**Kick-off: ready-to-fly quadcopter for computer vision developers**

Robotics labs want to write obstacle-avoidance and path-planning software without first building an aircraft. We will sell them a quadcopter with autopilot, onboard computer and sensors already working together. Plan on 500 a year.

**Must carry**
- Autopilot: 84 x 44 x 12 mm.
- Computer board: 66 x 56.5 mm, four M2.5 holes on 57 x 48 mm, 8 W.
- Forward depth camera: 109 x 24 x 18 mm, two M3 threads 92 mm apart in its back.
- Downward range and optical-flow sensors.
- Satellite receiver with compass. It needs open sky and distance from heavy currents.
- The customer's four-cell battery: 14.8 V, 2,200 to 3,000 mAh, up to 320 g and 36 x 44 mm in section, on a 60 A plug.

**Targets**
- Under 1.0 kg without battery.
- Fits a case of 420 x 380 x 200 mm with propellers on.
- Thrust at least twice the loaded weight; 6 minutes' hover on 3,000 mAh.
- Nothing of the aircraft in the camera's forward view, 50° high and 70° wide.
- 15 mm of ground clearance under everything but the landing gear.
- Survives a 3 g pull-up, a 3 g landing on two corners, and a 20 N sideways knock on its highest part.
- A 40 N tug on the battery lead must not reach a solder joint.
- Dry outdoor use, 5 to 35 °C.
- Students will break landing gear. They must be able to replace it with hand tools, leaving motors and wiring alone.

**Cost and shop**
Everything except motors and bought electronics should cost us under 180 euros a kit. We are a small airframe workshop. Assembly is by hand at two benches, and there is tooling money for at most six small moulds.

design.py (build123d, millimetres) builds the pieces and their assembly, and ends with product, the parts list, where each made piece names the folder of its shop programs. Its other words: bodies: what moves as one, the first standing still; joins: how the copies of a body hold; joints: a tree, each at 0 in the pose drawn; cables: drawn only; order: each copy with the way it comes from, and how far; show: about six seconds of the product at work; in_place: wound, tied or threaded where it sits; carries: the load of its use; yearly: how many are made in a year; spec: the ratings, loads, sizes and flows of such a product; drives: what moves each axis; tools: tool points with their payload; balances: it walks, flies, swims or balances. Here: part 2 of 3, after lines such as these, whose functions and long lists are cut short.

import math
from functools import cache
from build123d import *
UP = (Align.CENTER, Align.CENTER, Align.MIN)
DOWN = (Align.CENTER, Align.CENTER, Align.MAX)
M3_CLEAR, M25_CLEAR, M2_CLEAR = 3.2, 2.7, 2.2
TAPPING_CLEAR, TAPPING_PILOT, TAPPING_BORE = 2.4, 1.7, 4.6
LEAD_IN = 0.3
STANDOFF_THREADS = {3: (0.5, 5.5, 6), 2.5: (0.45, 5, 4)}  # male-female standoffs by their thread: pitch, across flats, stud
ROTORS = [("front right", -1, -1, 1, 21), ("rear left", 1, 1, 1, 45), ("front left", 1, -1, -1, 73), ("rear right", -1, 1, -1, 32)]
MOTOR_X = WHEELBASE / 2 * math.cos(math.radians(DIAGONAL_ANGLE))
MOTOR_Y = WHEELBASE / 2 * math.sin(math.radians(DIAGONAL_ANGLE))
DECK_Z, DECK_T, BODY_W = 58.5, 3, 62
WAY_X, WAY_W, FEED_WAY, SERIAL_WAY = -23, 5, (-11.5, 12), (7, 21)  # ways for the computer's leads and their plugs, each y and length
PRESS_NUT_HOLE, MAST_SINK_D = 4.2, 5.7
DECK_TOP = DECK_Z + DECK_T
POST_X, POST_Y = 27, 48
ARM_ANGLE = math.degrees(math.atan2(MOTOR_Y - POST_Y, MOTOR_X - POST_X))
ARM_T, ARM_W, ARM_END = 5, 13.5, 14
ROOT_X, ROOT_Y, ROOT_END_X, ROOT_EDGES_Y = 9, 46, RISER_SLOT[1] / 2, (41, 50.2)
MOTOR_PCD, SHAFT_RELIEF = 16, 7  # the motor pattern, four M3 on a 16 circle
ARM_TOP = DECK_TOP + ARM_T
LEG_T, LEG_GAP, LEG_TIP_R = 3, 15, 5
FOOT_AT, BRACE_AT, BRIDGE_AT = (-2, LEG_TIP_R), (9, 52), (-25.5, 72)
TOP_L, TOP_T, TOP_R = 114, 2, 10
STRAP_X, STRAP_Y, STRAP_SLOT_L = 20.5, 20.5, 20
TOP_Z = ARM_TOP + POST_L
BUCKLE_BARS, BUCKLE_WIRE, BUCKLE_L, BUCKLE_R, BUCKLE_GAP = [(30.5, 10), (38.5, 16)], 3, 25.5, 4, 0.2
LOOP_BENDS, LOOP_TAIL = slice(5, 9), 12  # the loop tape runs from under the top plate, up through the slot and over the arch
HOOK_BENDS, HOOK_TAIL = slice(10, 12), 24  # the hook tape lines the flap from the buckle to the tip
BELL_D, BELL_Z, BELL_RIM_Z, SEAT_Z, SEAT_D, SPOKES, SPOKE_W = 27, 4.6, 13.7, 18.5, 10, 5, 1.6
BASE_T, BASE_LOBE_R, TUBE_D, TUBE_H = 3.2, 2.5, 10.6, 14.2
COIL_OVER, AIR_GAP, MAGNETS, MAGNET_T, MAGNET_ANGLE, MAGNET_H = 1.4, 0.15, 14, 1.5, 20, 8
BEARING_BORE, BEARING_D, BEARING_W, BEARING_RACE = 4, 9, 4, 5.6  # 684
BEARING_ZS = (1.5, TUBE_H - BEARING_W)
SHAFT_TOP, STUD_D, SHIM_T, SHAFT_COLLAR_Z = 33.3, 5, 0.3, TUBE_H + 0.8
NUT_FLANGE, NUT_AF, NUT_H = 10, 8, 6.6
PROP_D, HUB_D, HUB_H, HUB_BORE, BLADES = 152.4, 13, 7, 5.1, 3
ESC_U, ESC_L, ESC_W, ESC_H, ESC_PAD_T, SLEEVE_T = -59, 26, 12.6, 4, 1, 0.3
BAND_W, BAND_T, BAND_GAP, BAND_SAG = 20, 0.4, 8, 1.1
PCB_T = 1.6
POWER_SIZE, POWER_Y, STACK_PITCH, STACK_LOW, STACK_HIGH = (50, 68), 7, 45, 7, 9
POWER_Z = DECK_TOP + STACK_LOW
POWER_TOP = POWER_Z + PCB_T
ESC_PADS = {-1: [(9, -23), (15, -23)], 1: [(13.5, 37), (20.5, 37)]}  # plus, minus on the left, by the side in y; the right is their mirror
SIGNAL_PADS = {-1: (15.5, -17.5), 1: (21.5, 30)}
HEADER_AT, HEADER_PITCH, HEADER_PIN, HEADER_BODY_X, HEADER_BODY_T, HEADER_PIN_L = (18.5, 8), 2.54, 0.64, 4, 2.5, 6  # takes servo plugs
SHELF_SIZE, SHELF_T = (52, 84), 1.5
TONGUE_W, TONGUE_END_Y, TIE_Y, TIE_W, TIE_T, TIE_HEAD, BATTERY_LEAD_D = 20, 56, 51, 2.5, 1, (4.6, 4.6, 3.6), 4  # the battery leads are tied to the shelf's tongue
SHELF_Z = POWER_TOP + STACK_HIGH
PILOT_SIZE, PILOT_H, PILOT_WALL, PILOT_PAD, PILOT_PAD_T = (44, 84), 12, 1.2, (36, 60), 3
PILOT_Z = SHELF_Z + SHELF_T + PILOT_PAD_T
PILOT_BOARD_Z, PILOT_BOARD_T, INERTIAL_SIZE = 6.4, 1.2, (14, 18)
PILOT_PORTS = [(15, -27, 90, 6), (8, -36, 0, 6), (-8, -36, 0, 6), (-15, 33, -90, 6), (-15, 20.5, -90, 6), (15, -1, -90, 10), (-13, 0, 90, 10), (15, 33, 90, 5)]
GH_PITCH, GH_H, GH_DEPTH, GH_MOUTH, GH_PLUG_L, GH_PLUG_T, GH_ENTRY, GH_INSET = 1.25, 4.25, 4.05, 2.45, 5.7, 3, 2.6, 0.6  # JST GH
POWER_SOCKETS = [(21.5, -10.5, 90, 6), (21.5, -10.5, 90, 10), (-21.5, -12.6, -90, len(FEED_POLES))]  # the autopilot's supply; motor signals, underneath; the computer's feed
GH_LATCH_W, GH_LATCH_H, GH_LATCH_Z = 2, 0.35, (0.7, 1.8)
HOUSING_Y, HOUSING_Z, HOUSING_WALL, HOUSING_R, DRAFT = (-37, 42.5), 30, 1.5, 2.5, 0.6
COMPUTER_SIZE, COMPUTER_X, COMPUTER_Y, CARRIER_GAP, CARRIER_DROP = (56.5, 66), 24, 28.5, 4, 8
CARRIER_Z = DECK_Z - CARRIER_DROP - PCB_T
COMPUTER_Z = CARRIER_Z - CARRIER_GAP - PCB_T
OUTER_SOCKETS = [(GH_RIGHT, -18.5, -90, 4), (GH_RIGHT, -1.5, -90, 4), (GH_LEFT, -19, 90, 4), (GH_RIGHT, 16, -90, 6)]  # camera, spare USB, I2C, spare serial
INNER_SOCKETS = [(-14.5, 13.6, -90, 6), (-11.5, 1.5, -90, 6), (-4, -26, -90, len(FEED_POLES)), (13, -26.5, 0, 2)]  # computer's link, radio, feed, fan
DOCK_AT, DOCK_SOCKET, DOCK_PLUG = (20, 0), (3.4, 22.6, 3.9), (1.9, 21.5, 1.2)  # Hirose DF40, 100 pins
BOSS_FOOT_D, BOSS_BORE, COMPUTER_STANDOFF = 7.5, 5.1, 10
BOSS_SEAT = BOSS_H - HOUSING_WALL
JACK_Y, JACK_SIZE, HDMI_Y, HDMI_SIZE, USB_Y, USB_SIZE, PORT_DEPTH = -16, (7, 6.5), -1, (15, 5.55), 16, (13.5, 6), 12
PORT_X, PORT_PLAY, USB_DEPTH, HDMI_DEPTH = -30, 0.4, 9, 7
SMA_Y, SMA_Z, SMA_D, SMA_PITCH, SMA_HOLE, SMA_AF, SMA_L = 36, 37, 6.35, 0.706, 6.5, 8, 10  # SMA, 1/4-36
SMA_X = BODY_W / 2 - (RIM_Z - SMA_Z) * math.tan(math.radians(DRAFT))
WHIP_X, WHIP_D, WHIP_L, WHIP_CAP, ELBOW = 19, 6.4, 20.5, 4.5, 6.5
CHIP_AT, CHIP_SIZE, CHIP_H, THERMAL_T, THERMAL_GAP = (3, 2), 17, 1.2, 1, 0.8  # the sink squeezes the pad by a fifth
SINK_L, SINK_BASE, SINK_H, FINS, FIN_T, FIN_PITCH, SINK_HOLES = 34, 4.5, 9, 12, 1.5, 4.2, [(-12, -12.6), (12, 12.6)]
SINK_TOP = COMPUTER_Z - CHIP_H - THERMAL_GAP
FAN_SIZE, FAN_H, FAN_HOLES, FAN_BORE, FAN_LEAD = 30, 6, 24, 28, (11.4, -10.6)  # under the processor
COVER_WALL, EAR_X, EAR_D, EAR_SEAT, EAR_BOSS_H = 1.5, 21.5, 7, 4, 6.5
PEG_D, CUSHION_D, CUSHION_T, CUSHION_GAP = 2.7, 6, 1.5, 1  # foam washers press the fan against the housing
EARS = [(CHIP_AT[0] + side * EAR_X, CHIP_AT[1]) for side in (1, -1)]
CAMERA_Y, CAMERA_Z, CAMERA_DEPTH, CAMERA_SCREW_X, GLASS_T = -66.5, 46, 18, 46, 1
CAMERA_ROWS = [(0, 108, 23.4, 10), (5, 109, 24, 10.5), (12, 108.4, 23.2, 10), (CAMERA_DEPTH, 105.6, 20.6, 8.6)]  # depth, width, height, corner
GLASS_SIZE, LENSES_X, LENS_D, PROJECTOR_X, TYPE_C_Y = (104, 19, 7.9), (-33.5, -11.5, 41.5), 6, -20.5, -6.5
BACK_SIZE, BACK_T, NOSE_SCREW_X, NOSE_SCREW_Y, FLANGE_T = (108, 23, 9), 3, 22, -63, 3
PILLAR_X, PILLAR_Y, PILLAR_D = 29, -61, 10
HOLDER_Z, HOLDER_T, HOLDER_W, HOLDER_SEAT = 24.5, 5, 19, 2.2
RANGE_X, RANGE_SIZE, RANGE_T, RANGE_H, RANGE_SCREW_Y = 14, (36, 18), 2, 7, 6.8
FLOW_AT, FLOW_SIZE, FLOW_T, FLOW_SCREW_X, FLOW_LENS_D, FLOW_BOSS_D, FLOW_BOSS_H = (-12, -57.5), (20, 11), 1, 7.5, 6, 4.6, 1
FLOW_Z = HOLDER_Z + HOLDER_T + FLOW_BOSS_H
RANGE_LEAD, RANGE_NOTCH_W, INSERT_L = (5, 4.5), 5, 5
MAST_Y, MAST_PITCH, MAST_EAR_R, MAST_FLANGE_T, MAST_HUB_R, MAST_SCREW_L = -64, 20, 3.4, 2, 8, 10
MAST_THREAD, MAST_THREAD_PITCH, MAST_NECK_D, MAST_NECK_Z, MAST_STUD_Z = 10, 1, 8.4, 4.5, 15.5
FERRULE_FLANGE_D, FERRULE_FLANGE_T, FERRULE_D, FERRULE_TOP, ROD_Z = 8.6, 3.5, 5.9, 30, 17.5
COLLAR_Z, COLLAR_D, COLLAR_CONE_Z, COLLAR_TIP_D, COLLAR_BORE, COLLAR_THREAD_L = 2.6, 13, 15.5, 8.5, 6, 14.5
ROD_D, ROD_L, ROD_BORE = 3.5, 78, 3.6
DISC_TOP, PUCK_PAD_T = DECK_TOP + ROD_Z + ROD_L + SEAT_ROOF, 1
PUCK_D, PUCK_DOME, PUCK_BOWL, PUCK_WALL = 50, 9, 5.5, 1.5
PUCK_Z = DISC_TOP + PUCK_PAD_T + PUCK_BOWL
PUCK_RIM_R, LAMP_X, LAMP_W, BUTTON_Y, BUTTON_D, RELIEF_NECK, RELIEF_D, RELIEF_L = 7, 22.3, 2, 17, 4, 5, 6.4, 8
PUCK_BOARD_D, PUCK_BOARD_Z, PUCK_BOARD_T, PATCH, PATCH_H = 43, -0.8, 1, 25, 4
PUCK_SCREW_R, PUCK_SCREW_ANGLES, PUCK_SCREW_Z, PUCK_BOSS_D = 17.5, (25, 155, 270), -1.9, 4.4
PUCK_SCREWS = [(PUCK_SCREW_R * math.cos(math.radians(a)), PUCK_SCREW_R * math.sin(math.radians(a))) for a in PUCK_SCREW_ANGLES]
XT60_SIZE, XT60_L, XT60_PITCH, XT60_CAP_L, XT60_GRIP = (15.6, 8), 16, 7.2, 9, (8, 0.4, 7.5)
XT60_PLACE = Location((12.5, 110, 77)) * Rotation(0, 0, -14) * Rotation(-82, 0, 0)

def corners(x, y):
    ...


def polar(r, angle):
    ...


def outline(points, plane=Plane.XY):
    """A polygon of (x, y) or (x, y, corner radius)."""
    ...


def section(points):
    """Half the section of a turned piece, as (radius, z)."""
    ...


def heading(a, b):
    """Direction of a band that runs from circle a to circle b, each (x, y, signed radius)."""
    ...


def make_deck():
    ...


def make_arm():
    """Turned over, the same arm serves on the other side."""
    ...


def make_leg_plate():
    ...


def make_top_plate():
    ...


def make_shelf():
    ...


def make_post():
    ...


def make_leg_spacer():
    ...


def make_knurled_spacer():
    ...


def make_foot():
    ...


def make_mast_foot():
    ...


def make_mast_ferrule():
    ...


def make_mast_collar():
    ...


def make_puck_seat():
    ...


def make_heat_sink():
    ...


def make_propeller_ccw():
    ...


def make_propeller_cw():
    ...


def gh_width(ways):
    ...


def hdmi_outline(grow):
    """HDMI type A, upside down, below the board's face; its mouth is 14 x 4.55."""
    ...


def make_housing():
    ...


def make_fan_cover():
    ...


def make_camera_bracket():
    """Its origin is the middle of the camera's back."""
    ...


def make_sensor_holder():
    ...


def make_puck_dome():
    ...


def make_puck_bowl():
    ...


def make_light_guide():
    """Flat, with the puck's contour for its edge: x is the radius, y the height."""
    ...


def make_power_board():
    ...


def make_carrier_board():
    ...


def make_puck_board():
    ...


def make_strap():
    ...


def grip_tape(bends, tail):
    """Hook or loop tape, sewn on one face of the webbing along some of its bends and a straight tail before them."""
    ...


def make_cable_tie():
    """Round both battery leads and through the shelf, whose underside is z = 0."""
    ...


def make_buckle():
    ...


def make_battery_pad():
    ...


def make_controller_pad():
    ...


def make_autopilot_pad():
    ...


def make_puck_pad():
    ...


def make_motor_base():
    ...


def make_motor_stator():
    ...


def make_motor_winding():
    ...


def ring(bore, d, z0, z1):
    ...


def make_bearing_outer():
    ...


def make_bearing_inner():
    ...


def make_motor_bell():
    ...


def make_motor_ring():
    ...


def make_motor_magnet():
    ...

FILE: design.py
def make_motor_shaft():
    """Hollow, with a collar under the bell, and its retaining screw and shim under the lower bearing."""
    r, race, stud, shim = BEARING_BORE / 2, BEARING_RACE / 2, STUD_D / 2, BEARING_ZS[0]
    with BuildPart() as shaft:
        revolve(section([(0, shim - 1.5), (2.4, shim - 1.5), (2.4, shim - SHIM_T), (race, shim - SHIM_T), (race, shim), (r, shim), (r, TUBE_H), (race, TUBE_H),
                         (stud + 1, TUBE_H + 0.3), (stud + 1, SHAFT_COLLAR_Z), (stud, SHAFT_COLLAR_Z), (stud, SHAFT_TOP - 0.4), (stud - 0.4, SHAFT_TOP),
                         (1.2, SHAFT_TOP), (1.2, shim + 5), (0, shim + 5)]), Axis.Z)
    return shaft.part


def make_propeller_nut():
    with BuildPart() as nut:
        with BuildSketch():
            RegularPolygon(NUT_AF / 2, 6, major_radius=False)
        extrude(amount=4.4)
        revolve(section([(0, 0), (NUT_FLANGE / 2, 0), (NUT_FLANGE / 2, 0.8), (3.8, 1.6), (3.8, NUT_H - 1), (3, NUT_H), (0, NUT_H)]), Axis.Z)
        Hole(STUD_D / 2)
    return nut.part


# ---------------------------------------------------------------- bought: speed controller

def make_controller_sleeve():
    with BuildPart() as sleeve:
        with BuildSketch(Plane.YZ), Locations((0, ESC_H / 2)):
            RectangleRounded(ESC_W, ESC_H, 1.5)
            RectangleRounded(ESC_W - 2 * SLEEVE_T, ESC_H - 2 * SLEEVE_T, 1.5 - SLEEVE_T, mode=Mode.SUBTRACT)
        extrude(amount=ESC_L / 2, both=True)
        with Locations((0, 0, ESC_H / 2)), GridLocations(ESC_L - 0.5, ESC_W - 0.9, 2, 2):
            Box(0.5, 0.7, 1.8)  # the ends shrink over the board
    return sleeve.part


def make_controller_board():
    """Six transistors above, processor and capacitors below."""
    with BuildPart() as board:
        with Locations((0, 0, SLEEVE_T + 0.8)):
            Box(ESC_L - 1, ESC_W - 1, 1, align=UP)
            with Locations((3, 0)):
                Box(4, 4, 0.8, align=DOWN)
            with Locations((-6, 0)), GridLocations(3.6, 2.4, 2, 3):
                Box(3.2, 1.6, 0.8, align=DOWN)
            with Locations((3, 0, 1)), GridLocations(4, 3.7, 2, 3):
                Box(3.3, 3.3, 0.9, align=UP)
    return board.part


def make_controller_spreader():
    with BuildPart() as spreader:
        with BuildSketch(Plane.XY.offset(SLEEVE_T + 2.7)), Locations((3, 0)):
            RectangleRounded(13, 10, 1.5)
        extrude(amount=ESC_H - 2 * SLEEVE_T - 2.7)
    return spreader.part


def band_section(u, top, grow):
    w, low = ARM_W / 2 + grow, -ARM_T - grow
    return outline([(-w, low), (w, low), (w, top + grow, 2 + grow), (-w, top + grow, 2 + grow)], Plane.YZ.offset(u))


def make_tape_band():
    """Its origin is under the controller's middle, on top of the arm."""
    top = ESC_PAD_T + ESC_H
    rows = [(BAND_GAP / 2, top), (ESC_L / 2 + 1, top), (BAND_GAP / 2 + BAND_W, top - BAND_SAG)]
    outside, inside = ([band_section(u, z, grow) for u, z in rows] for grow in (BAND_T, 0))
    with BuildPart() as band:
        loft(outside, ruled=True)
        loft(inside, ruled=True, mode=Mode.SUBTRACT)
    return band.part


# ---------------------------------------------------------------- bought: autopilot and plugs

def port_places(ports, z=0):
    return [Location((x, y, z), (0, 0, angle)) for x, y, angle, _ in ports]


def latch_window():
    """The window in a socket's wall that its plug's barb drops into."""
    with BuildPart() as window:
        with Locations((0, 0, GH_LATCH_Z[0] - 0.05)):
            Box(GH_LATCH_W + 0.2, GH_H, GH_LATCH_Z[1] - GH_LATCH_Z[0] + 0.1, align=(Align.CENTER, Align.MIN, Align.MIN))
    return window.part


def make_autopilot_base():
    with BuildPart() as base:
        with BuildSketch():
            RectangleRounded(*PILOT_SIZE, 4)
        extrude(amount=PILOT_WALL)
        with GridLocations(PILOT_SIZE[0] - 10, PILOT_SIZE[1] - 10, 2, 2):
            Cylinder(2, PILOT_BOARD_Z, align=UP)
    return base.part


def make_autopilot_cover():
    w, length = PILOT_SIZE
    with BuildPart() as cover:
        with BuildSketch(Plane.XY.offset(PILOT_WALL)):
            RectangleRounded(w, length, 4)
        extrude(amount=PILOT_H - PILOT_WALL)
        fillet(cover.edges().group_by(Axis.Z)[-1], 1)
        with BuildSketch():
            RectangleRounded(w - 2 * PILOT_WALL, length - 2 * PILOT_WALL, 4 - PILOT_WALL)
        extrude(amount=PILOT_H - PILOT_WALL, mode=Mode.SUBTRACT)
        for place, (*_, ways) in zip(port_places(PILOT_PORTS, PILOT_H), PILOT_PORTS):
            with Locations(place):
                Box(gh_width(ways) + 0.2, GH_H + 0.2, 4, mode=Mode.SUBTRACT)
        with Locations((w / 2, -9, PILOT_BOARD_Z + 2.6)):
            Box(4, 8, 2.8, mode=Mode.SUBTRACT)  # micro USB
        with Locations((-w / 2, 18, PILOT_BOARD_Z - 1)):
            Box(4, 12, 1.6, mode=Mode.SUBTRACT)  # card slot
        with Locations(*[Location((w / 2, y, PILOT_BOARD_Z + 2.4), (0, 90, 0)) for y in (18, 27)]):
            Hole(0.8, 2)  # reset buttons
    return cover.part


def make_autopilot_board():
    top = PILOT_BOARD_Z + PILOT_BOARD_T
    with BuildPart() as board:
        with BuildSketch(Plane.XY.offset(PILOT_BOARD_Z)):
            RectangleRounded(PILOT_SIZE[0] - 3, PILOT_SIZE[1] - 3, 3)
        extrude(amount=PILOT_BOARD_T)
        with Locations((0, -16, top)):
            Box(14, 14, 1.4, align=UP)  # main processor
        with Locations((2, 22, top)):
            Box(7, 7, 1.4, align=UP)  # input and output processor
        with Locations((-13, 18, PILOT_BOARD_Z)):
            Box(14, 13, 1.8, align=DOWN)  # card holder
        for place, (*_, ways) in zip(port_places(PILOT_PORTS, top), PILOT_PORTS):
            with Locations(place):
                Box(gh_width(ways), GH_H, GH_H, align=UP)
                with Locations((0, 0, 1)):
                    Box(gh_width(ways) - 2, GH_PLUG_T, GH_H, align=UP, mode=Mode.SUBTRACT)
                    add(latch_window(), mode=Mode.SUBTRACT)
    return board.part


def make_inertial_foam():
    with BuildPart() as foam:
        Box(*INERTIAL_SIZE, 1.2, align=UP)
    return foam.part


def make_inertial_block():
    """The sensor board, potted in its counterweight."""
    with BuildPart() as block:
        Box(*INERTIAL_SIZE, PILOT_BOARD_Z - PILOT_WALL - 2.4, align=UP)
    return block.part


def gh_socket(ways):
    """Side entry, the mouth toward -y."""
    with BuildPart() as socket:
        with Locations((0, -GH_MOUTH, 0)):
            Box(gh_width(ways), GH_DEPTH, GH_H, align=(Align.CENTER, Align.MIN, Align.MIN))
        with Locations((0, -GH_MOUTH, GH_H / 2)):
            Box(gh_width(ways) - 2, 2 * GH_ENTRY, GH_PLUG_T, mode=Mode.SUBTRACT)
        with Locations(MATED):
            add(latch_window(), mode=Mode.SUBTRACT)
    return socket.part


def gh_plug(ways):
    """Its nose is on z = 0, its wires leave toward +z."""
    with BuildPart() as plug:
        Box(gh_width(ways) - 2.1, GH_PLUG_T - 0.1, GH_PLUG_L, align=UP)
        face = GH_PLUG_T / 2 - 0.05
        extrude(outline([(face, GH_LATCH_Z[0]), (face + GH_LATCH_H + 0.05, GH_LATCH_Z[1]), (face, GH_LATCH_Z[1])], Plane.YZ), GH_LATCH_W / 2, both=True)
        with Locations((0, 0, GH_PLUG_L)), GridLocations(GH_PITCH, 0, ways, 1):
            Box(0.8, 1.4, 0.6, align=DOWN, mode=Mode.SUBTRACT)
    return plug.part


def make_servo_header():
    """Right-angle: the pins point out of the side, ground in the lowest row. Its origin is the middle of its holes."""
    tip = HEADER_BODY_X + HEADER_BODY_T + HEADER_PIN_L
    with BuildPart() as header:
        with Locations((HEADER_BODY_X, 0)):
            Box(HEADER_BODY_T, 8 * HEADER_PITCH, 3 * HEADER_PITCH, align=(Align.MIN, Align.CENTER, Align.MIN))
        for row in range(3):
            x, z = (1 - row) * HEADER_PITCH - HEADER_PIN / 2, (row + 0.5) * HEADER_PITCH + HEADER_PIN / 2
            with Locations((x, 0, z)), GridLocations(0, HEADER_PITCH, 1, 8):
                for length, height in ((HEADER_PIN, z), (tip - x, HEADER_PIN)):
                    Box(length, HEADER_PIN, height, align=(Align.MIN, Align.CENTER, Align.MAX))
    return header.part


def xt60_outline(grow):
    w, h = XT60_SIZE[0] / 2 + grow, XT60_SIZE[1] / 2 + grow
    return outline([(-w, -h, 0.6), (w - 2.4, -h), (w, 2.4 - h), (w, h - 2.4), (w - 2.4, h), (-w, h, 0.6)])


def make_battery_plug():
    with BuildPart() as plug:
        extrude(xt60_outline(0), XT60_L)
        with BuildSketch(Plane.XY.offset(XT60_L)):
            add(xt60_outline(-0.8))
        extrude(amount=-8, mode=Mode.SUBTRACT)
        with GridLocations(0, XT60_SIZE[1] - XT60_GRIP[1], 1, 2):
            Box(*XT60_GRIP, align=UP, mode=Mode.SUBTRACT)  # finger grips
        with GridLocations(XT60_PITCH, 0, 2, 1):
            Hole(1.75)
    return plug.part


def make_battery_plug_cap():
    with BuildPart() as cap:
        with BuildSketch(Plane.XY.offset(-XT60_CAP_L / 2)):
            add(xt60_outline(0.5))
        extrude(amount=XT60_CAP_L)
        extrude(xt60_outline(0), XT60_L, mode=Mode.SUBTRACT)
        with GridLocations(XT60_PITCH, 0, 2, 1):
            Hole(2.3)
    return cap.part


def make_battery_plug_pin():
    with BuildPart() as pin:
        revolve(section([(0, -2), (1.75, -2), (1.75, XT60_L - 2), (1.2, XT60_L - 1), (0, XT60_L - 1)]), Axis.Z)
    return pin.part


# ---------------------------------------------------------------- bought: computer, antennas, sensors

def make_computer():
    """Processor and memory hang below; the 100-pin plug above enters the carrier's socket."""
    with BuildPart() as computer:
        with BuildSketch():
            RectangleRounded(*COMPUTER_SIZE, 2)
        extrude(amount=PCB_T)
        with Locations(CHIP_AT):
            Box(CHIP_SIZE, CHIP_SIZE, CHIP_H, align=DOWN)
            with Locations((0, -20), (0, 20)):
                Box(12, 10, 1, align=DOWN)
            with Locations(*SINK_HOLES):
                Cylinder(2, CHIP_H + THERMAL_GAP, align=DOWN)
                Hole(M2_CLEAR / 2)
        with Locations((*DOCK_AT, PCB_T)):
            Box(*DOCK_PLUG, align=UP)
        with Locations(*corners(COMPUTER_X, COMPUTER_Y)):
            Hole(M25_CLEAR / 2)
    return computer.part


def make_dock_socket():
    """It hangs under the carrier, whose underside is z = 0."""
    with BuildPart() as socket:
        Box(*DOCK_SOCKET, align=DOWN)
        with Locations((0, 0, -CARRIER_GAP)):
            Box(*DOCK_PLUG, align=UP, mode=Mode.SUBTRACT)
    return socket.part


def usb_mouth():
    """USB type A"""
    with BuildSketch(Plane.YZ) as mouth, Locations((0, -USB_SIZE[1] / 2)):
        Rectangle(12.5, 5.1)
    return mouth.sketch


def hdmi_mouth():
    with BuildSketch(Plane.YZ) as mouth:
        add(hdmi_outline(-0.5))
    return mouth.sketch


def make_usb_socket():
    with BuildPart() as socket:
        with BuildSketch(Plane.YZ), Locations((0, -USB_SIZE[1] / 2)):
            RectangleRounded(*USB_SIZE, 0.6)
        extrude(amount=PORT_DEPTH)
        extrude(usb_mouth(), PORT_DEPTH - 0.5, mode=Mode.SUBTRACT)
    return socket.part


def make_hdmi_socket():
    with BuildPart() as socket:
        with BuildSketch(Plane.YZ):
            add(hdmi_outline(0))
        extrude(amount=PORT_DEPTH)
        extrude(hdmi_mouth(), PORT_DEPTH - 0.5, mode=Mode.SUBTRACT)
    return socket.part


def port_tongue(mouth, depth, z, width, thickness):
    """The insulator that fills the back of a socket's shell and carries its contacts."""
    with BuildPart() as tongue:
        extrude(Pos(depth, 0, 0) * mouth, PORT_DEPTH - 0.5 - depth)
        with Locations((depth, 0, z)):
            Box(depth - 0.4, width, thickness, align=(Align.MAX, Align.CENTER, Align.CENTER))
    return tongue.part


def make_power_jack():
    w, h = JACK_SIZE
    with BuildPart() as jack:
        Box(PORT_DEPTH, w, h, align=(Align.MIN, Align.CENTER, Align.MAX))
        with BuildSketch(Plane.YZ), Locations((0, -h / 2)):
            Circle(2.1)
            Circle(0.65, mode=Mode.SUBTRACT)
        extrude(amount=9, mode=Mode.SUBTRACT)
    return jack.part


def make_thermal_pad():
    with BuildPart() as pad:
        Box(CHIP_SIZE, CHIP_SIZE, THERMAL_T, align=UP)
    return pad.part


def make_fan():
    with BuildPart() as fan:
        with BuildSketch():
            RectangleRounded(FAN_SIZE, FAN_SIZE, 2.5)
            Circle(FAN_BORE / 2 + 0.2, mode=Mode.SUBTRACT)
            with GridLocations(FAN_HOLES, FAN_HOLES, 2, 2):
                Circle(1.6, mode=Mode.SUBTRACT)
        extrude(amount=FAN_H)
        with PolarLocations(FAN_BORE / 4 + 0.3, 3, 90):
            Box(FAN_BORE / 2, 1.5, 0.8, align=UP)
        Cylinder(7, FAN_H - 0.6, align=UP)
        with PolarLocations(10, 7), Locations(Location((0, 0, 3.2), (35, 0, 0))):
            Box(7, 5.5, 0.6)
    return fan.part


def make_fan_cushion():
    with BuildPart() as washer:
        revolve(ring(PEG_D + LEAD_IN, CUSHION_D, 0, CUSHION_T), Axis.Z)
    return washer.part


def make_antenna_socket():
    """SMA bulkhead jack; its flange bears on z = 0."""
    with BuildPart() as socket:
        with BuildSketch():
            RegularPolygon(SMA_AF / 2, 6, major_radius=False)
        extrude(amount=-2)
        Cylinder(1.5, 5, align=DOWN)
        Cylinder(SMA_D / 2, SMA_L, align=UP)
    return socket.part


def make_antenna_nut():
    with BuildPart() as nut:
        Cylinder(4.9, 0.8, align=UP)
        with BuildSketch():
            RegularPolygon(SMA_AF / 2, 6, major_radius=False)
        extrude(amount=2.4)
        Hole(SMA_D / 2)
    return nut.part


def make_antenna_elbow():
    """z = 0 is the housing's outer wall."""
    with BuildPart() as elbow:
        with BuildSketch(Plane.XY.offset(5)):
            RegularPolygon(SMA_AF / 2, 6, major_radius=False)
        extrude(amount=7.5)
        with Locations((0, 0, 12)):
            Cylinder(2.9, 5, align=UP)
        with Locations((0, 0, WHIP_X)):
            Box(ELBOW, ELBOW, ELBOW)
            chamfer(elbow.edges(Select.LAST).filter_by(GeomType.LINE), 0.3)
        Cylinder(SMA_D / 2, SMA_L - HOUSING_WALL, align=UP, mode=Mode.SUBTRACT)
    return elbow.part


def make_antenna_whip():
    r, seam = WHIP_D / 2, WHIP_CAP - WHIP_L
    with BuildPart() as whip:
        revolve(section([(0, -ELBOW / 2), (r, -ELBOW / 2), (r, seam + 0.3), (r - 0.3, seam), (r, seam - 0.3), (r, -WHIP_L, 2.2), (0, -WHIP_L)]), Axis.Z)
    return whip.part


def make_depth_camera():
    with BuildPart() as camera:
        for depth, w, h, r in CAMERA_ROWS:
            with BuildSketch(Plane.XZ.offset(depth)):
                RectangleRounded(w, h, r)
        loft()
        with BuildSketch(Plane.XZ.offset(CAMERA_DEPTH)):
            RectangleRounded(*GLASS_SIZE)
        extrude(amount=-GLASS_T, mode=Mode.SUBTRACT)
        with Locations(*[Location((x, 0, 0), (-90, 0, 0)) for x in (CAMERA_SCREW_X, -CAMERA_SCREW_X)]):
            Hole(1.5, 6)
        with BuildSketch(Plane.YZ.offset(-CAMERA_ROWS[1][1] / 2 - 1)), Locations((TYPE_C_Y, 0)):
            SlotOverall(8.4, 2.6, rotation=90)  # USB type C
        extrude(amount=7.5, mode=Mode.SUBTRACT)
    return camera.part


def make_camera_glass():
    with BuildPart() as glass:
        with BuildSketch(Plane.XZ):
            RectangleRounded(*GLASS_SIZE)
            with Locations(*[(x, 0) for x in LENSES_X]):
                Circle(LENS_D / 2, mode=Mode.SUBTRACT)
            with Locations((PROJECTOR_X, 0)):
                RectangleRounded(7, 4.4, 0.8, mode=Mode.SUBTRACT)
        extrude(amount=GLASS_T)
    return glass.part


def make_camera_lens():
    with BuildPart() as lens:
        revolve(section([(0, 0), (LENS_D / 2, 0), (LENS_D / 2, GLASS_T), (1.8, GLASS_T), (1.3, 0.4), (0, 0.6)]), Axis.Z)
    return lens.part


def make_camera_plug():
    """USB type C; z = 0 is the camera's end, the cable leaves toward +z."""
    with BuildPart() as plug:
        with BuildSketch():
            SlotOverall(8.3, 2.5)
        extrude(amount=-6.5)
        with BuildSketch():
            RectangleRounded(11, 6.4, 2.2)
        extrude(amount=16)
        with Locations((0, 0, 16)):
            Cone(2.8, 2.2, 9, align=UP)
        for z in (18, 20, 22):
            revolve(ring(4, 6, z, z + 0.7), Axis.Z, mode=Mode.SUBTRACT)  # the ribs of its bend relief
    return plug.part


def make_range_sensor():
    length, w = RANGE_SIZE
    with BuildPart() as sensor:
        with BuildSketch():
            SlotOverall(length, w)
        extrude(amount=-RANGE_T)
        with GridLocations(length - w, 0, 2, 1):
            Cylinder(w / 2 - 0.3, RANGE_H, align=DOWN)
            with Locations((0, 0, -RANGE_H)):
                Cone(w / 2 - 1.5, w / 2 - 2.5, 1.5, align=UP, mode=Mode.SUBTRACT)
        with GridLocations(0, 2 * RANGE_SCREW_Y, 1, 2):
            Hole(TAPPING_CLEAR / 2)
    return sensor.part

def make_flow_sensor():
    with BuildPart() as sensor:
        with BuildSketch():
            RectangleRounded(*FLOW_SIZE, 1.5)
        extrude(amount=FLOW_T)
        Cylinder(FLOW_LENS_D / 2, 4, align=DOWN)
        with Locations((0, 2.5, FLOW_T)):
            Box(9, 4, 3, align=UP)
        with GridLocations(2 * FLOW_SCREW_X, 0, 2, 1):
            Hole(TAPPING_CLEAR / 2)
    return sensor.part


def make_mast_rod():
    with BuildPart() as rod:
        Cylinder(ROD_D / 2, ROD_L, align=UP)
    return rod.part


def make_patch_antenna():
    with BuildPart() as patch:
        with BuildSketch():
            RectangleRounded(PATCH, PATCH, 3)
        extrude(amount=PATCH_H)
    return patch.part


def make_safety_button():
    with BuildPart() as button:
        Box(6, 6, 3.5, align=UP)
        Cylinder(BUTTON_D / 2 - 0.25, 8, align=UP)
    return button.part


def make_strain_relief():
    """Moulded on the puck's cable; z = 0 is the puck's rim."""
    neck, r = RELIEF_NECK / 2, RELIEF_D / 2
    ribs = [p for z in (2, 4, 6) for p in ((r - z / 12, z), (neck - 0.2, z), (neck - 0.2, z + 0.7), (r - z / 12, z + 0.7))]
    with BuildPart() as sleeve:
        revolve(section([(2, -3.2), (neck, -3.2), (neck, 0.1), (r, 0.1), *ribs, (neck, RELIEF_L), (2, RELIEF_L)]), Axis.Z)
        with Locations((neck + 0.4, 0, -2.7), (-neck - 0.4, 0, -2.7)):
            Box(1.4, 2, 1)
    return sleeve.part


# ---------------------------------------------------------------- bought: fasteners

def shank(d, length, tip):
    return [(0, -length), (d / 2 - tip, -length), (d / 2, tip - length), (d / 2, 0)]


@cache
def button_screw(d, length):
    """ISO 7380"""
    r, h, key = {3: (2.85, 1.65, 2), 2.5: (2.35, 1.4, 1.5)}[d]
    with BuildPart() as screw:
        with BuildSketch(Plane.XZ):
            with BuildLine():
                Polyline((0.5 * r, h), (0, h), *shank(d, length, 0.12 * d), (r, 0), (r, 0.15 * h))
                RadiusArc((r, 0.15 * h), (0.5 * r, h), -r)
            make_face()
        revolve(axis=Axis.Z)
        with BuildSketch(Plane.XY.offset(h)):
            RegularPolygon(key / 2, 6, major_radius=False)
        extrude(amount=-0.65 * h, mode=Mode.SUBTRACT)
    return screw.part


@cache
def pan_screw(d, length, tip):
    """ISO 7045, or with a long tip a tapping screw."""
    with BuildPart() as screw:
        start = [(0, -length), (0.2, -length), (d / 2, tip - length), (d / 2, 0)] if tip > 1 else shank(d, length, tip)
        r, h = (2.1, 1.8) if tip > 1 else (2, 1.6)
        revolve(section([*start, (r, 0), (r, h / 2), (0.62 * r, h), (0, h)]), Axis.Z)
        with Locations((0, 0, h)), PolarLocations(0, 2, angular_range=180):
            Box(2, 0.5, 1, align=DOWN, mode=Mode.SUBTRACT)
    return screw.part


def make_mast_screw():
    """ISO 10642 M2.5"""
    with BuildPart() as screw:
        revolve(section([*shank(2.5, MAST_SCREW_L, 0.25)[:-1], (1.25, -1.55), (2.8, 0), (0, 0)]), Axis.Z)
        with BuildSketch():
            RegularPolygon(0.75, 6, major_radius=False)
        extrude(amount=-1.1, mode=Mode.SUBTRACT)
    return screw.part


def make_mast_nut():
    """ISO 10511 M2.5"""
    with BuildPart() as nut:
        with BuildSketch():
            RegularPolygon(2.5, 6, major_radius=False)
        extrude(amount=2)
        with Locations((0, 0, 2)):
            Cone(2.35, 2, 0.75, align=UP)
        Hole(1.25)
    return nut.part


def make_press_nut():
    with BuildPart() as nut:
        Cylinder(3.15, 1.5, align=UP)
        Cylinder(PRESS_NUT_HOLE / 2, 0.9, align=DOWN)
        Hole(1.5)
    return nut.part


def standoff_depth(length):
    return min(length - 1, 6)


def male_standoff(d, length):
    """The hexagon stands on z = 0, the stud points to -z."""
    _, across_flats, stud = STANDOFF_THREADS[d]
    with BuildPart() as standoff:
        with BuildSketch():
            RegularPolygon(across_flats / 2, 6, major_radius=False)
        extrude(amount=length)
        revolve(section([*shank(d, stud, 0.1 * d), (0, 0)]), Axis.Z)
        with Locations((0, 0, length)):
            Hole(d / 2, standoff_depth(length))
    return standoff.part


def make_bracket_insert():
    with BuildPart() as bush:
        revolve(ring(3, 4, -INSERT_L, 0), Axis.Z)
    return bush.part


def make_carrier_standoff():
    with BuildPart() as standoff:
        with BuildSketch():
            RegularPolygon(2.5, 6, major_radius=False)
        extrude(amount=CARRIER_DROP)
        Hole(1.25)
    return standoff.part


# ---------------------------------------------------------------- places

OVER = Rotation(180, 0, 0)
TO_LEFT, TO_RIGHT, TO_FRONT, TO_REAR = Rotation(0, 90, 0), Rotation(0, -90, 0), Rotation(90, 0, 0), Rotation(-90, 0, 0)
ARMS = [Location((sx * MOTOR_X, sy * MOTOR_Y, 0), (0, 0, sy * (ARM_ANGLE if sx > 0 else 180 - ARM_ANGLE))) for _, sx, sy, _, _ in ROTORS]
MOTORS = [arm * Pos(0, 0, ARM_TOP) for arm in ARMS]
BELLS = [Location((sx * MOTOR_X, sy * MOTOR_Y, ARM_TOP), (0, 0, angle)) for _, sx, sy, _, angle in ROTORS]
CONTROLLERS = [motor * Pos(ESC_U, 0, 0) for motor in MOTORS]
LEGS = [arm * TO_FRONT for arm in ARMS]
WALLS = [Pos(SMA_X, SMA_Y, SMA_Z) * TO_LEFT, Pos(-SMA_X, SMA_Y, SMA_Z) * TO_RIGHT]
CAMERA, MAST, PUCK, PILOT = Pos(0, CAMERA_Y, CAMERA_Z), Pos(0, MAST_Y, DECK_TOP), Pos(0, MAST_Y, PUCK_Z), Pos(0, 0, PILOT_Z)
CAMERA_END = CAMERA * Pos(-CAMERA_ROWS[1][1] / 2, TYPE_C_Y, 0) * TO_RIGHT
BUCKLE = Location(((BUCKLE_BARS[0][0] + BUCKLE_BARS[1][0]) / 2, 0, (BUCKLE_BARS[0][1] + BUCKLE_BARS[1][1]) / 2),
                  (0, -heading((*BUCKLE_BARS[0], 0), (*BUCKLE_BARS[1], 0)), 0))
ON_OUTER = port_places(OUTER_SOCKETS, CARRIER_Z + PCB_T)
ON_LINK, ON_RADIO, ON_FEED, ON_FAN = port_places(INNER_SOCKETS, CARRIER_Z + PCB_T)
ON_SUPPLY, _, ON_OUTLET = port_places(POWER_SOCKETS, POWER_TOP)
ON_SIGNALS = port_places(POWER_SOCKETS, POWER_Z)[1] * Rotation(0, 180, 0)
SIX_WAY_SOCKETS, FEED_SOCKETS = [ON_LINK, ON_RADIO, ON_SUPPLY], [ON_FEED, ON_OUTLET]
ON_PILOT = port_places(PILOT_PORTS, PILOT_Z + PILOT_BOARD_Z + PILOT_BOARD_T + 1)
MATED = Pos(0, GH_ENTRY - GH_MOUTH, GH_H / 2) * TO_FRONT


def at(points, z, turn=Rotation(0, 0, 0)):
    return [Pos(x, y, z) * turn for x, y in points]


def copies(piece, places):
    return [place * piece for place in places]


if __name__ == "__main__":
    stack, posts, computer = corners(STACK_PITCH / 2, STACK_PITCH / 2), corners(POST_X, POST_Y), corners(COMPUTER_X, COMPUTER_Y)
    mast = [(x, MAST_Y + y) for x, y in corners(MAST_PITCH / 2, MAST_PITCH / 2)]
    nose, pillars = [(s * NOSE_SCREW_X, NOSE_SCREW_Y) for s in (1, -1)], [(s * PILLAR_X, PILLAR_Y) for s in (1, -1)]
    straps = [(0, -STRAP_Y), (0, STRAP_Y)]
    leg_faces = [Pos(0, 0, LEG_GAP / 2 + LEG_T), Pos(0, 0, -LEG_GAP / 2 - LEG_T) * OVER]
    assembly = Compound(children=[
        Pos(0, 0, DECK_Z) * make_deck(),  # Deck-1
        *copies(make_press_nut(), at(corners(ROOT_X, ROOT_Y) + stack, DECK_Z, OVER)),  # Press nut
        *copies(make_arm(), [a * (Pos(0, 0, DECK_TOP) if r[1] == r[2] else Pos(0, 0, ARM_TOP) * OVER) for a, r in zip(ARMS, ROTORS)]),  # Arm
        *copies(button_screw(3, 10), at(corners(ROOT_X, ROOT_Y), ARM_TOP)),  # Root screw
        *copies(make_post(), at(posts, ARM_TOP)),  # Post
        *copies(button_screw(3, 12), at(posts, DECK_Z, OVER)),  # Post screw
        Pos(0, 0, TOP_Z) * make_top_plate(),  # Top plate-1
        *copies(button_screw(3, 6), at(posts, TOP_Z + TOP_T)),  # Top screw
        Pos(0, 0, TOP_Z + TOP_T) * make_battery_pad(),  # Battery pad-1
        *copies(make_strap(), at(straps, TOP_Z)),  # Strap
        *copies(grip_tape(LOOP_BENDS, LOOP_TAIL), at(straps, TOP_Z)),  # Loop tape
        *copies(grip_tape(HOOK_BENDS, HOOK_TAIL), at(straps, TOP_Z)),  # Hook tape
        *copies(make_buckle(), at(straps, TOP_Z, BUCKLE)),  # Buckle
        *copies(make_leg_plate(), [leg * Pos(0, 0, z) for leg in LEGS for z in (LEG_GAP / 2, -LEG_GAP / 2 - LEG_T)]),  # Leg plate
        *copies(make_leg_spacer(), [leg * Pos(*BRIDGE_AT, -LEG_GAP / 2) for leg in LEGS]),  # Leg spacer
        *copies(make_knurled_spacer(), [leg * Pos(*BRACE_AT, -LEG_GAP / 2) for leg in LEGS]),  # Knurled spacer
        *copies(make_foot(), [leg * Pos(*FOOT_AT, -LEG_GAP / 2) for leg in LEGS]),  # Foot
        *copies(button_screw(3, 8), [leg * Pos(*p, 0) * face for leg in LEGS for face in leg_faces for p in (FOOT_AT, BRACE_AT, BRIDGE_AT)]),  # Leg screw
        *copies(make_motor_base(), MOTORS),  # Motor base
        *copies(make_motor_stator(), MOTORS),  # Motor stator
        *copies(make_motor_winding(), MOTORS),  # Motor winding
        *copies(make_bearing_outer(), [m * Pos(0, 0, z) for m in MOTORS for z in BEARING_ZS]),  # Bearing outer ring
        *copies(make_bearing_inner(), [m * Pos(0, 0, z) for m in BELLS for z in BEARING_ZS]),  # Bearing inner ring
        *copies(make_motor_shaft(), BELLS),  # Motor shaft
        *copies(make_motor_bell(), BELLS),  # Motor bell
        *copies(make_motor_ring(), BELLS),  # Motor ring
        *copies(make_motor_magnet(), [m * turn for m in BELLS for turn in PolarLocations(0, MAGNETS)]),  # Motor magnet
        *copies(button_screw(3, 8), [m * hole * Pos(0, 0, -ARM_T) * OVER for m in MOTORS for hole in PolarLocations(MOTOR_PCD / 2, 4, 45)]),  # Motor screw
        *copies(make_propeller_ccw(), [m * Pos(0, 0, SEAT_Z) for m in BELLS[:2]]),  # Propeller CCW
        *copies(make_propeller_cw(), [m * Pos(0, 0, SEAT_Z) for m in BELLS[2:]]),  # Propeller CW
        *copies(make_propeller_nut(), [m * Pos(0, 0, SEAT_Z + HUB_H) for m in BELLS]),  # Propeller nut
        *copies(make_controller_pad(), CONTROLLERS),  # Controller pad
        *copies(make_controller_sleeve(), [c * Pos(0, 0, ESC_PAD_T) for c in CONTROLLERS]),  # Controller sleeve
        *copies(make_controller_board(), [c * Pos(0, 0, ESC_PAD_T) for c in CONTROLLERS]),  # Controller board
        *copies(make_controller_spreader(), [c * Pos(0, 0, ESC_PAD_T) for c in CONTROLLERS]),  # Controller spreader
        *copies(make_tape_band(), [c * Rotation(0, 0, a) for c in CONTROLLERS for a in (0, 180)]),  # Tape band
        *copies(male_standoff(3, STACK_LOW), at(stack, DECK_TOP)),  # Lower spacer
        Pos(0, 0, POWER_Z) * make_power_board(),  # Power board-1
        Pos(*HEADER_AT, POWER_TOP) * make_servo_header(),  # Servo header-1
        *copies(male_standoff(3, STACK_HIGH), at(stack, POWER_TOP)),  # Upper spacer
        Pos(0, 0, SHELF_Z) * make_shelf(),  # Shelf-1
        *copies(button_screw(3, 6), at(stack, SHELF_Z + SHELF_T)),  # Stack screw
        Pos(0, TIE_Y, SHELF_Z) * make_cable_tie(),  # Cable tie-1
        Pos(0, 0, SHELF_Z + SHELF_T) * make_autopilot_pad(),  # Autopilot pad-1
        PILOT * make_autopilot_base(),  # Autopilot base-1
        PILOT * make_autopilot_board(),  # Autopilot board-1
        PILOT * make_autopilot_cover(),  # Autopilot cover-1
        *copies(make_inertial_foam(), [PILOT * Pos(0, 0, z) for z in (PILOT_WALL, PILOT_BOARD_Z - 1.2)]),  # Inertial foam
        PILOT * Pos(0, 0, PILOT_WALL + 1.2) * make_inertial_block(),  # Inertial block-1
        ON_FAN * gh_socket(2),  # Socket 2-way-1
        *copies(gh_socket(4), ON_OUTER[:3]),  # Socket 4-way
        *copies(gh_socket(6), [*SIX_WAY_SOCKETS, ON_OUTER[3]]),  # Socket 6-way
        *copies(gh_socket(7), FEED_SOCKETS),  # Socket 7-way
        ON_SIGNALS * gh_socket(10),  # Socket 10-way-1
        ON_FAN * MATED * gh_plug(2),  # Plug 2-way-1
        ON_OUTER[0] * MATED * gh_plug(4),  # Plug 4-way-1
        *copies(gh_plug(6), [socket * MATED for socket in SIX_WAY_SOCKETS] + ON_PILOT[:5]),  # Plug 6-way
        *copies(gh_plug(7), [socket * MATED for socket in FEED_SOCKETS]),  # Plug 7-way
        *copies(gh_plug(10), ON_PILOT[5:7] + [ON_SIGNALS * MATED]),  # Plug 10-way
        XT60_PLACE * make_battery_plug(),  # Battery plug-1
        XT60_PLACE * make_battery_plug_cap(),  # Battery plug cap-1
        *copies(make_battery_plug_pin(), [XT60_PLACE * Pos(s * XT60_PITCH / 2, 0, 0) for s in (-1, 1)]),  # Battery plug pin
        Pos(0, 0, HOUSING_Z) * make_housing(),  # Housing-1
        Pos(0, 0, COMPUTER_Z) * make_computer(),  # Computer-1
        Pos(PORT_X, USB_Y, COMPUTER_Z) * make_usb_socket(),  # Computer USB socket-1
        Pos(PORT_X, HDMI_Y, COMPUTER_Z) * make_hdmi_socket(),  # Computer HDMI socket-1
        Pos(PORT_X, USB_Y, COMPUTER_Z) * port_tongue(usb_mouth(), USB_DEPTH, -4, 11.1, 1.8),  # Computer USB tongue-1
        Pos(PORT_X, HDMI_Y, COMPUTER_Z) * port_tongue(hdmi_mouth(), HDMI_DEPTH, -3.2, 11, 1.3),  # Computer HDMI tongue-1
        Pos(PORT_X, JACK_Y, COMPUTER_Z) * make_power_jack(),  # Computer power jack-1
        Pos(*CHIP_AT, SINK_TOP) * make_thermal_pad(),  # Thermal pad-1
        Pos(*CHIP_AT, SINK_TOP) * make_heat_sink(),  # Heat sink-1
        *copies(pan_screw(2, 6, 0.24), [Pos(*CHIP_AT, 0) * p for p in at(SINK_HOLES, COMPUTER_Z + PCB_T)]),  # Sink screw
        *copies(male_standoff(2.5, COMPUTER_STANDOFF), at(computer, COMPUTER_Z, OVER)),  # Computer standoff
        *copies(male_standoff(2.5, CARRIER_GAP), at(computer, CARRIER_Z, OVER)),  # Board spacer
        Pos(*DOCK_AT, CARRIER_Z) * make_dock_socket(),  # Socket 100-way-1
        Pos(0, 0, CARRIER_Z) * make_carrier_board(),  # Carrier board-1
        *copies(make_carrier_standoff(), at(computer, CARRIER_Z + PCB_T)),  # Carrier standoff
        *copies(button_screw(2.5, 6), at(computer, DECK_TOP)),  # Standoff screw
        *copies(button_screw(2.5, 6), at(computer, HOUSING_Z + BOSS_SEAT, OVER)),  # Housing screw
        Pos(*CHIP_AT, HOUSING_Z - FAN_H) * make_fan(),  # Fan-1
        *copies(make_fan_cushion(), [Pos(*CHIP_AT, 0) * p for p in at(corners(FAN_HOLES / 2, FAN_HOLES / 2), HOUSING_Z - FAN_H - CUSHION_GAP)]),  # Fan cushion
        Pos(*CHIP_AT, HOUSING_Z) * make_fan_cover(),  # Fan cover-1
        *copies(pan_screw(2.2, 9.5, 1.76), at(EARS, HOUSING_Z - EAR_SEAT, OVER)),  # Cover screw
        *copies(make_antenna_socket(), [w * Pos(0, 0, -HOUSING_WALL) for w in WALLS]),  # Antenna socket
        *copies(make_antenna_nut(), WALLS),  # Antenna nut
        *copies(make_antenna_elbow(), WALLS),  # Antenna elbow
        *copies(make_antenna_whip(), at([(s * (SMA_X + WHIP_X), SMA_Y) for s in (1, -1)], SMA_Z)),  # Antenna whip
        CAMERA * make_camera_bracket(),  # Camera bracket-1
        *copies(make_bracket_insert(), at(nose, DECK_Z) + at(pillars, HOLDER_Z + HOLDER_T, OVER)),  # Bracket insert
        *copies(button_screw(3, 8), at(nose, DECK_TOP)),  # Nose screw
        CAMERA * make_depth_camera(),  # Depth camera-1
        CAMERA * Pos(0, GLASS_T - CAMERA_DEPTH, 0) * make_camera_glass(),  # Camera glass-1
        *copies(make_camera_lens(), [CAMERA * Pos(x, GLASS_T - CAMERA_DEPTH, 0) * TO_FRONT for x in LENSES_X]),  # Camera lens
        *copies(button_screw(3, 8), [CAMERA * Pos(s * CAMERA_SCREW_X, BACK_T, 0) * TO_REAR for s in (1, -1)]),  # Camera screw
        CAMERA_END * make_camera_plug(),  # Camera plug-1
        Pos(0, PILLAR_Y, HOLDER_Z) * make_sensor_holder(),  # Sensor holder-1
        *copies(button_screw(3, 8), at(pillars, HOLDER_Z + HOLDER_SEAT, OVER)),  # Holder screw
        Pos(RANGE_X, PILLAR_Y, HOLDER_Z) * make_range_sensor(),  # Range sensor-1
        *copies(pan_screw(2.2, 6.5, 1.76), at([(RANGE_X, PILLAR_Y + s * RANGE_SCREW_Y) for s in (1, -1)], HOLDER_Z - RANGE_T, OVER)),  # Range screw
        Pos(*FLOW_AT, FLOW_Z) * make_flow_sensor(),  # Flow sensor-1
        *copies(pan_screw(2.2, 6.5, 1.76), at([(FLOW_AT[0] + s * FLOW_SCREW_X, FLOW_AT[1]) for s in (1, -1)], FLOW_Z + FLOW_T)),  # Flow screw
        MAST * make_mast_foot(),  # Mast foot-1
        *copies(make_mast_screw(), at(mast, DECK_Z, OVER)),  # Mast screw
        *copies(make_mast_nut(), at(mast, DECK_TOP + MAST_FLANGE_T)),  # Mast nut
        MAST * Pos(0, 0, MAST_STUD_Z) * make_mast_ferrule(),  # Mast ferrule-1
        MAST * Pos(0, 0, COLLAR_Z) * make_mast_collar(),  # Mast collar-1
        MAST * Pos(0, 0, ROD_Z) * make_mast_rod(),  # Mast rod-1
        Pos(0, MAST_Y, DISC_TOP) * make_puck_seat(),  # Puck seat-1
        Pos(0, MAST_Y, DISC_TOP) * make_puck_pad(),  # Puck pad-1
        PUCK * make_puck_bowl(),  # Puck bowl-1
        PUCK * make_puck_dome(),  # Puck dome-1
        PUCK * Pos(0, 0, PUCK_BOARD_Z) * make_puck_board(),  # Puck board-1
        PUCK * Pos(0, 0, PUCK_BOARD_Z + PUCK_BOARD_T) * make_patch_antenna(),  # Patch antenna-1
        PUCK * Pos(0, BUTTON_Y, PUCK_BOARD_Z + PUCK_BOARD_T) * make_safety_button(),  # Safety button-1
        *copies(make_light_guide(), [PUCK * Rotation(0, 0, a) * Pos(0, LAMP_W / 2, 0) * TO_FRONT for a in (0, 180)]),  # Light guide
        PUCK * Pos(0, PUCK_D / 2, 0) * TO_REAR * make_strain_relief(),  # Strain relief-1
        *copies(pan_screw(2.2, 6.5, 1.76), [PUCK * p for p in at(PUCK_SCREWS, PUCK_SCREW_Z, OVER)]),  # Puck screw
    ])

# ---------------------------------------------------------------- product

CARBON = "phenolic laminate"
ALUMINIUM, ANODISED, BLACK, WEAVE = "aluminium 6061-T6", "#17171a anodised", "#1b1b1d plastic", "#29292b plastic"
MOTOR = "brushless outrunner motor 2207.5, 1750 KV, 16.8 V 20 A, shaft M5"
ESC = "brushless speed controller 20 A (30 A burst), 2 to 4 cells"
AUTOPILOT = "autopilot Pixhawk 4, 5 V 1.5 W"
COMPUTER = "single-board computer UP Core, 5 V 8 W"
DEPTH_CAMERA = "depth camera Structure Core, USB 5 V 2.5 W"
XT60 = "battery plug XT60H male, 60 A continuous"
ANTENNA = "stub antenna 2.4 GHz, right-angle SMA"


def made(folder, material, finish, **more):
    return {"folder": folder, "material": material, "finish": finish, **more}


def unit(name, material, finish, grams, *threads):
    return {"bought": name, "material": material, "finish": finish, "grams": grams, **({"threads": list(threads)} if threads else {})}


def screw(name):
    return {"bought": name, "finish": "blackened steel"}


def locked_screw(name):
    return screw(name + " with locking patch")


def thread(male, d, pitch, z0, z1, x=0, y=0):
    return {"male": male, "d": d, "pitch": pitch, "from": [x, y, z0], "to": [x, y, z1]}


def standoff(d, length, material, finish, grams):
    pitch, across_flats, stud = STANDOFF_THREADS[d]
    return unit(f"male-female hexagon standoff M{d} x {length} + {stud}, {across_flats} across flats, {material}", material, finish, grams,
                thread(True, d, pitch, 0, -stud), thread(False, d, pitch, length, length - standoff_depth(length)))


def named(piece, count, group=0):
    """The names of that group of copies: named("Leg plate", 2, 1) are Leg plate-3 and -4."""
    return [f"{piece}-{group * count + n + 1}" for n in range(count)]


def put(names, way, travel=30):
    return {"put": [names] if isinstance(names, str) else names, "from": list(way), "travel": travel}


def group(name, *steps):
    return {"group": name, "steps": list(steps)}


def point(place, x, y, z):
    return tuple((place * Pos(x, y, z)).position)


def way(place, x, y, z):
    return tuple(Vector(point(place, x, y, z)) - place.position)


def lead(d, colour, *points):
    """A cable on the frame through these points; at each it takes the mean direction of the legs beside it."""
    p = [Vector(q) for q in points]
    legs = [(b - a).normalized() for a, b in zip(p, p[1:])]
    ways = [legs[0], *((a + b).normalized() for a, b in zip(legs, legs[1:])), legs[-1]]
    return {"d": d, "finish": colour + " plastic", "through": [["frame", list(q), list(w)] for q, w in zip(p, ways)]}


def plug_tail(socket, across, out=0):
    return point(socket * MATED, across, 0, GH_PLUG_L + out)


def cores(*colours, pitch=GH_PITCH):
    """The colour of each core of a flat lead, and its distance from the middle."""
    return [(colour, (n - (len(colours) - 1) / 2) * pitch) for n, colour in enumerate(colours)]


def flat_lead(a, b, colours, *points):
    """From plug a to plug b, each pin to the same pin; colours from pin 1 on, None where a pin is vacant. The points are on the lead's middle."""
    across = Vector(way(a, 1, 0, 0))
    return [lead(0.9, colour, point(a, s, 0, GH_PLUG_L), *(Vector(p) + across * s for p in points), point(b, s, 0, GH_PLUG_L)) for colour, s in cores(*colours) if colour]


def serial_lead(port, socket, slot_y):
    """Transmit, receive and ground, from the autopilot down its right side and through the deck to the carrier."""
    top, end = port.position.Y, socket.position.Y
    return flat_lead(port, socket * MATED, (None, "orange", "yellow", None, None, "black"), (-19, top, LEAD_TOP), (-25, top, 95), (-28.5, top - 3, 84), (-28.5, slot_y + 3, 72),
                     (WAY_X - 2, slot_y, 64), (WAY_X, slot_y, 60), (WAY_X - 0.3, end, 55.5))


def rotor(k):
    return [f"Motor shaft-{k + 1}", f"Motor bell-{k + 1}", f"Motor ring-{k + 1}", *named("Bearing inner ring", 2, k), *named("Motor magnet", MAGNETS, k)]


def propeller(k):
    return f"Propeller {'CCW' if ROTORS[k][3] > 0 else 'CW'}-{k % 2 + 1}"


def arm_leads(k):
    """Supply and signal from the power board past the post to the controller, and the three phases on to the motor."""
    _, sx, sy, _, _ = ROTORS[k]
    on = lambda u, v, z: point(MOTORS[k], u, sx * sy * v, z)
    pad = lambda p, z, dy=0: (sx * p[0], p[1] + sy * dy, POWER_TOP + z)
    plus, minus = ESC_PADS[sy]
    near, far = ESC_U - ESC_L / 2, ESC_U + ESC_L / 2
    return [
        lead(2.4, "red", pad(plus, 1.2), pad(plus, 3.5, 6), *([pad(plus, 6, 18)] if sy < 0 else []), on(-93, 4.2, 6), on(-83, 2.2, 2.3), on(near, 2.2, 2.3)),
        lead(2.4, "black", pad(minus, 1.2), pad(minus, 3, 6 if sy < 0 else 2), on(-93, -4.2, 3.2), on(-83, -2.6, 2.3), on(near, -2.6, 2.3)),
        lead(1.4, "white", pad(SIGNAL_PADS[sy], 0.7), *([(sx * 16, -21, POWER_TOP + 5.5), (sx * 11, -33, POWER_TOP + 8)] if sy < 0 else [(sx * 15, 38, POWER_TOP + 7)]),
             on(-101, 7, 7.5), on(-92, 6.8, 4.5), on(-83, 4.8, 2), on(near, 4.8, 2.3)),
        *[lead(1.8, "black", on(far, 1.6 * v, 2.3), on(far + 10, 1.2 * v, 1.5), on(-25, v, 1.2), on(-16, v, 1.4), on(-8.5, v, 3.4)) for v in (-1.9, 0, 1.9)]]


def arm_steps(k):
    n, across = k + 1, way(LEGS[k], 0, 0, 1)
    back, screws = [-c for c in across], named("Leg screw", 6, k)
    return [
        put([f"Motor base-{n}", f"Motor stator-{n}", f"Motor winding-{n}", *named("Bearing outer ring", 2, k), *rotor(k)], ABOVE),
        put(named("Motor screw", 4, k), BELOW),
        put(f"Leg plate-{2 * k + 1}", across),
        put([f"Leg spacer-{n}", f"Knurled spacer-{n}", f"Foot-{n}"], back), put(screws[:3], across),
        put(f"Leg plate-{2 * k + 2}", back), put(screws[3:], back),
        put(f"Controller pad-{n}", ABOVE), put([f"Controller sleeve-{n}", f"Controller board-{n}", f"Controller spreader-{n}"], ABOVE),
        {"put": named("Tape band", 2, k), "in_place": "wound"}]


ABOVE, BELOW, LEFT, RIGHT, FRONT, REAR = (0, 0, 1), (0, 0, -1), (1, 0, 0), (-1, 0, 0), (0, -1, 0), (0, 1, 0)
PLUG_Z = ON_PILOT[0].position.Z + GH_PLUG_L
LEAD_TOP, TIE_Z = PLUG_Z + 0.8, SHELF_Z - BATTERY_LEAD_D / 2
CARRIER_SOCKET_Z = CARRIER_Z + PCB_T + GH_H / 2
JACKET_END = (-38, -27, CARRIER_SOCKET_Z)
SOLDERED_ON_CARRIER = ["Socket 2-way-1", *named("Socket 4-way", 3), *named("Socket 6-way", 2), "Socket 6-way-4", "Socket 7-way-1"]
SOLDERED_ON_POWER = ["Socket 6-way-3", "Socket 7-way-2", "Servo header-1"]
PILOT_PLUGS = [*named("Plug 6-way", 8)[len(SIX_WAY_SOCKETS):], "Plug 10-way-1"]
SENSOR_PINS = [s for use, s in cores("5 V", "transmit", "receive", None, None, "ground") if use]
SPIN = {name: hand for name, _, _, hand, _ in ROTORS}

product = {
    "name": "PX4 Vision quadcopter development kit",
    "yearly": 500,

    "pieces": {
        "Deck": made("deck", CARBON, WEAVE), "Arm": made("arm", CARBON, WEAVE), "Leg plate": made("leg_plate", CARBON, WEAVE),
        "Top plate": made("top_plate", CARBON, WEAVE), "Shelf": made("shelf", CARBON, WEAVE),
        "Post": made("post", ALUMINIUM, ANODISED), "Leg spacer": made("leg_spacer", ALUMINIUM, ANODISED),
        "Knurled spacer": made("knurled_spacer", ALUMINIUM, ANODISED), "Foot": made("foot", "aluminium 6063-T6", ANODISED),
        "Mast foot": made("mast_foot", ALUMINIUM, ANODISED, threads=[thread(True, MAST_THREAD, MAST_THREAD_PITCH, MAST_NECK_Z, MAST_STUD_Z)]),
        "Mast collar": made("mast_collar", ALUMINIUM, ANODISED, threads=[thread(False, MAST_THREAD, MAST_THREAD_PITCH, 0, COLLAR_THREAD_L)]),
        "Mast ferrule": made("mast_ferrule", ALUMINIUM, ANODISED), "Puck seat": made("puck_seat", ALUMINIUM, ANODISED),
        "Heat sink": made("heat_sink", "aluminium 6063-T6", ANODISED),
        "Propeller CCW": made("propeller_ccw", "PA6-GF30", BLACK), "Propeller CW": made("propeller_cw", "PA6-GF30", BLACK),
        "Housing": made("housing", "PC-ABS", "#232326 plastic"), "Fan cover": made("fan_cover", "PA12", "#232326 plastic"),
        "Camera bracket": made("camera_bracket", "PA12", BLACK), "Sensor holder": made("sensor_holder", "PA12", BLACK),
        "Puck dome": made("puck_dome", "ASA", "#2b2b2d plastic"), "Puck bowl": made("puck_bowl", "ASA", "#2b2b2d plastic"),
        "Light guide": made("light_guide", "acrylic", "#8b8b8e plastic"),
        "Power board": made("power_board", "FR4", BLACK), "Carrier board": made("carrier_board", "FR4", BLACK), "Puck board": made("puck_board", "FR4", "green plastic"),
        "Strap": made("strap", "fabric", "#19191a fabric"), "Buckle": made("buckle", "stainless steel 304", "blackened steel"),
        "Battery pad": made("battery_pad", "rubber NR", "#3c3d40 plastic"),
        "Controller pad": made("controller_pad", "foam", BLACK), "Autopilot pad": made("autopilot_pad", "foam", BLACK), "Puck pad": made("puck_pad", "foam", BLACK),  # double-sided tape
        "Motor base": unit(MOTOR, "aluminium 7075", ANODISED, 3, *[thread(False, 3, 0.5, 0, BASE_T, *tuple(polar(MOTOR_PCD / 2, a))[:2]) for a in range(45, 360, 90)]),
        "Motor stator": unit(MOTOR, "silicon steel", "steel", 8), "Motor winding": unit(MOTOR, "copper", "#a04a28 paint", 6),
        "Bearing outer ring": unit(MOTOR, "bearing steel", "steel", 0.7), "Bearing inner ring": unit(MOTOR, "bearing steel", "steel", 0.3),
        "Motor shaft": unit(MOTOR, "steel", "steel", 3, thread(True, STUD_D, 0.8, SEAT_Z, SHAFT_TOP)),
        "Motor bell": unit(MOTOR, "aluminium 7075", "#77777b paint", 1.8), "Motor ring": unit(MOTOR, "steel", "#3a3b3e paint", 4.6),
        "Motor magnet": unit(MOTOR, "neodymium", "nickel", 0.37),
        "Propeller nut": unit("flanged nylon-insert lock nut M5", "aluminium 7075", "#7d6a63 paint", 0.7, thread(False, STUD_D, 0.8, 0, NUT_H)),
        "Controller sleeve": unit(ESC, "polyolefin", "#3a3a3c plastic", 0.4), "Controller board": unit(ESC, "FR4", "green plastic", 3),
        "Controller spreader": unit(ESC, "aluminium", "aluminium", 0.3),
        "Tape band": unit("cloth harness tape 20 mm", "fabric", "#202022 fabric", 0.5),
        "Autopilot base": unit(AUTOPILOT, "aluminium", BLACK, 8), "Autopilot cover": unit(AUTOPILOT, "ABS", BLACK, 6),
        "Autopilot board": unit(AUTOPILOT, "FR4", "#d9d4c4 plastic", 14), "Inertial block": unit(AUTOPILOT, "brass", "brass", 5),
        "Inertial foam": unit(AUTOPILOT, "foam", BLACK, 0.1),
        **{f"Socket {n}-way": unit(f"JST GH socket {n}-way, side entry", "PA9T", "#e6e0cf plastic", 0.04 * n) for n in (2, 4, 6, 7, 10)},
        **{f"Plug {n}-way": unit(f"JST GH plug {n}-way", "PBT", "#eeeae0 plastic", 0.03 * n) for n in (2, 4, 6, 7, 10)},
        "Socket 100-way": unit("board-to-board socket Hirose DF40, 100 pins, pitch 0.4, stack height 4", "LCP", BLACK, 0.4),
        "Servo header": unit("pin header 3 x 8, pitch 2.54, right-angle", "PBT", "#55555a plastic", 2.4),
        "Cable tie": unit("nylon cable tie 2.5 wide, drawn shut round two leads and a plate", "PA6", BLACK, 0.15),
        "Loop tape": unit("sew-on loop tape 16 mm", "fabric", "#19191a fabric", 0.55), "Hook tape": unit("sew-on hook tape 16 mm", "fabric", "#19191a fabric", 0.4),
        "Battery plug": unit(XT60, "PA6", "#f0b429 plastic", 1.6), "Battery plug cap": unit(XT60, "PA6", "#4a4a4c plastic", 0.7),
        "Battery plug pin": unit(XT60, "brass", "gold", 1),
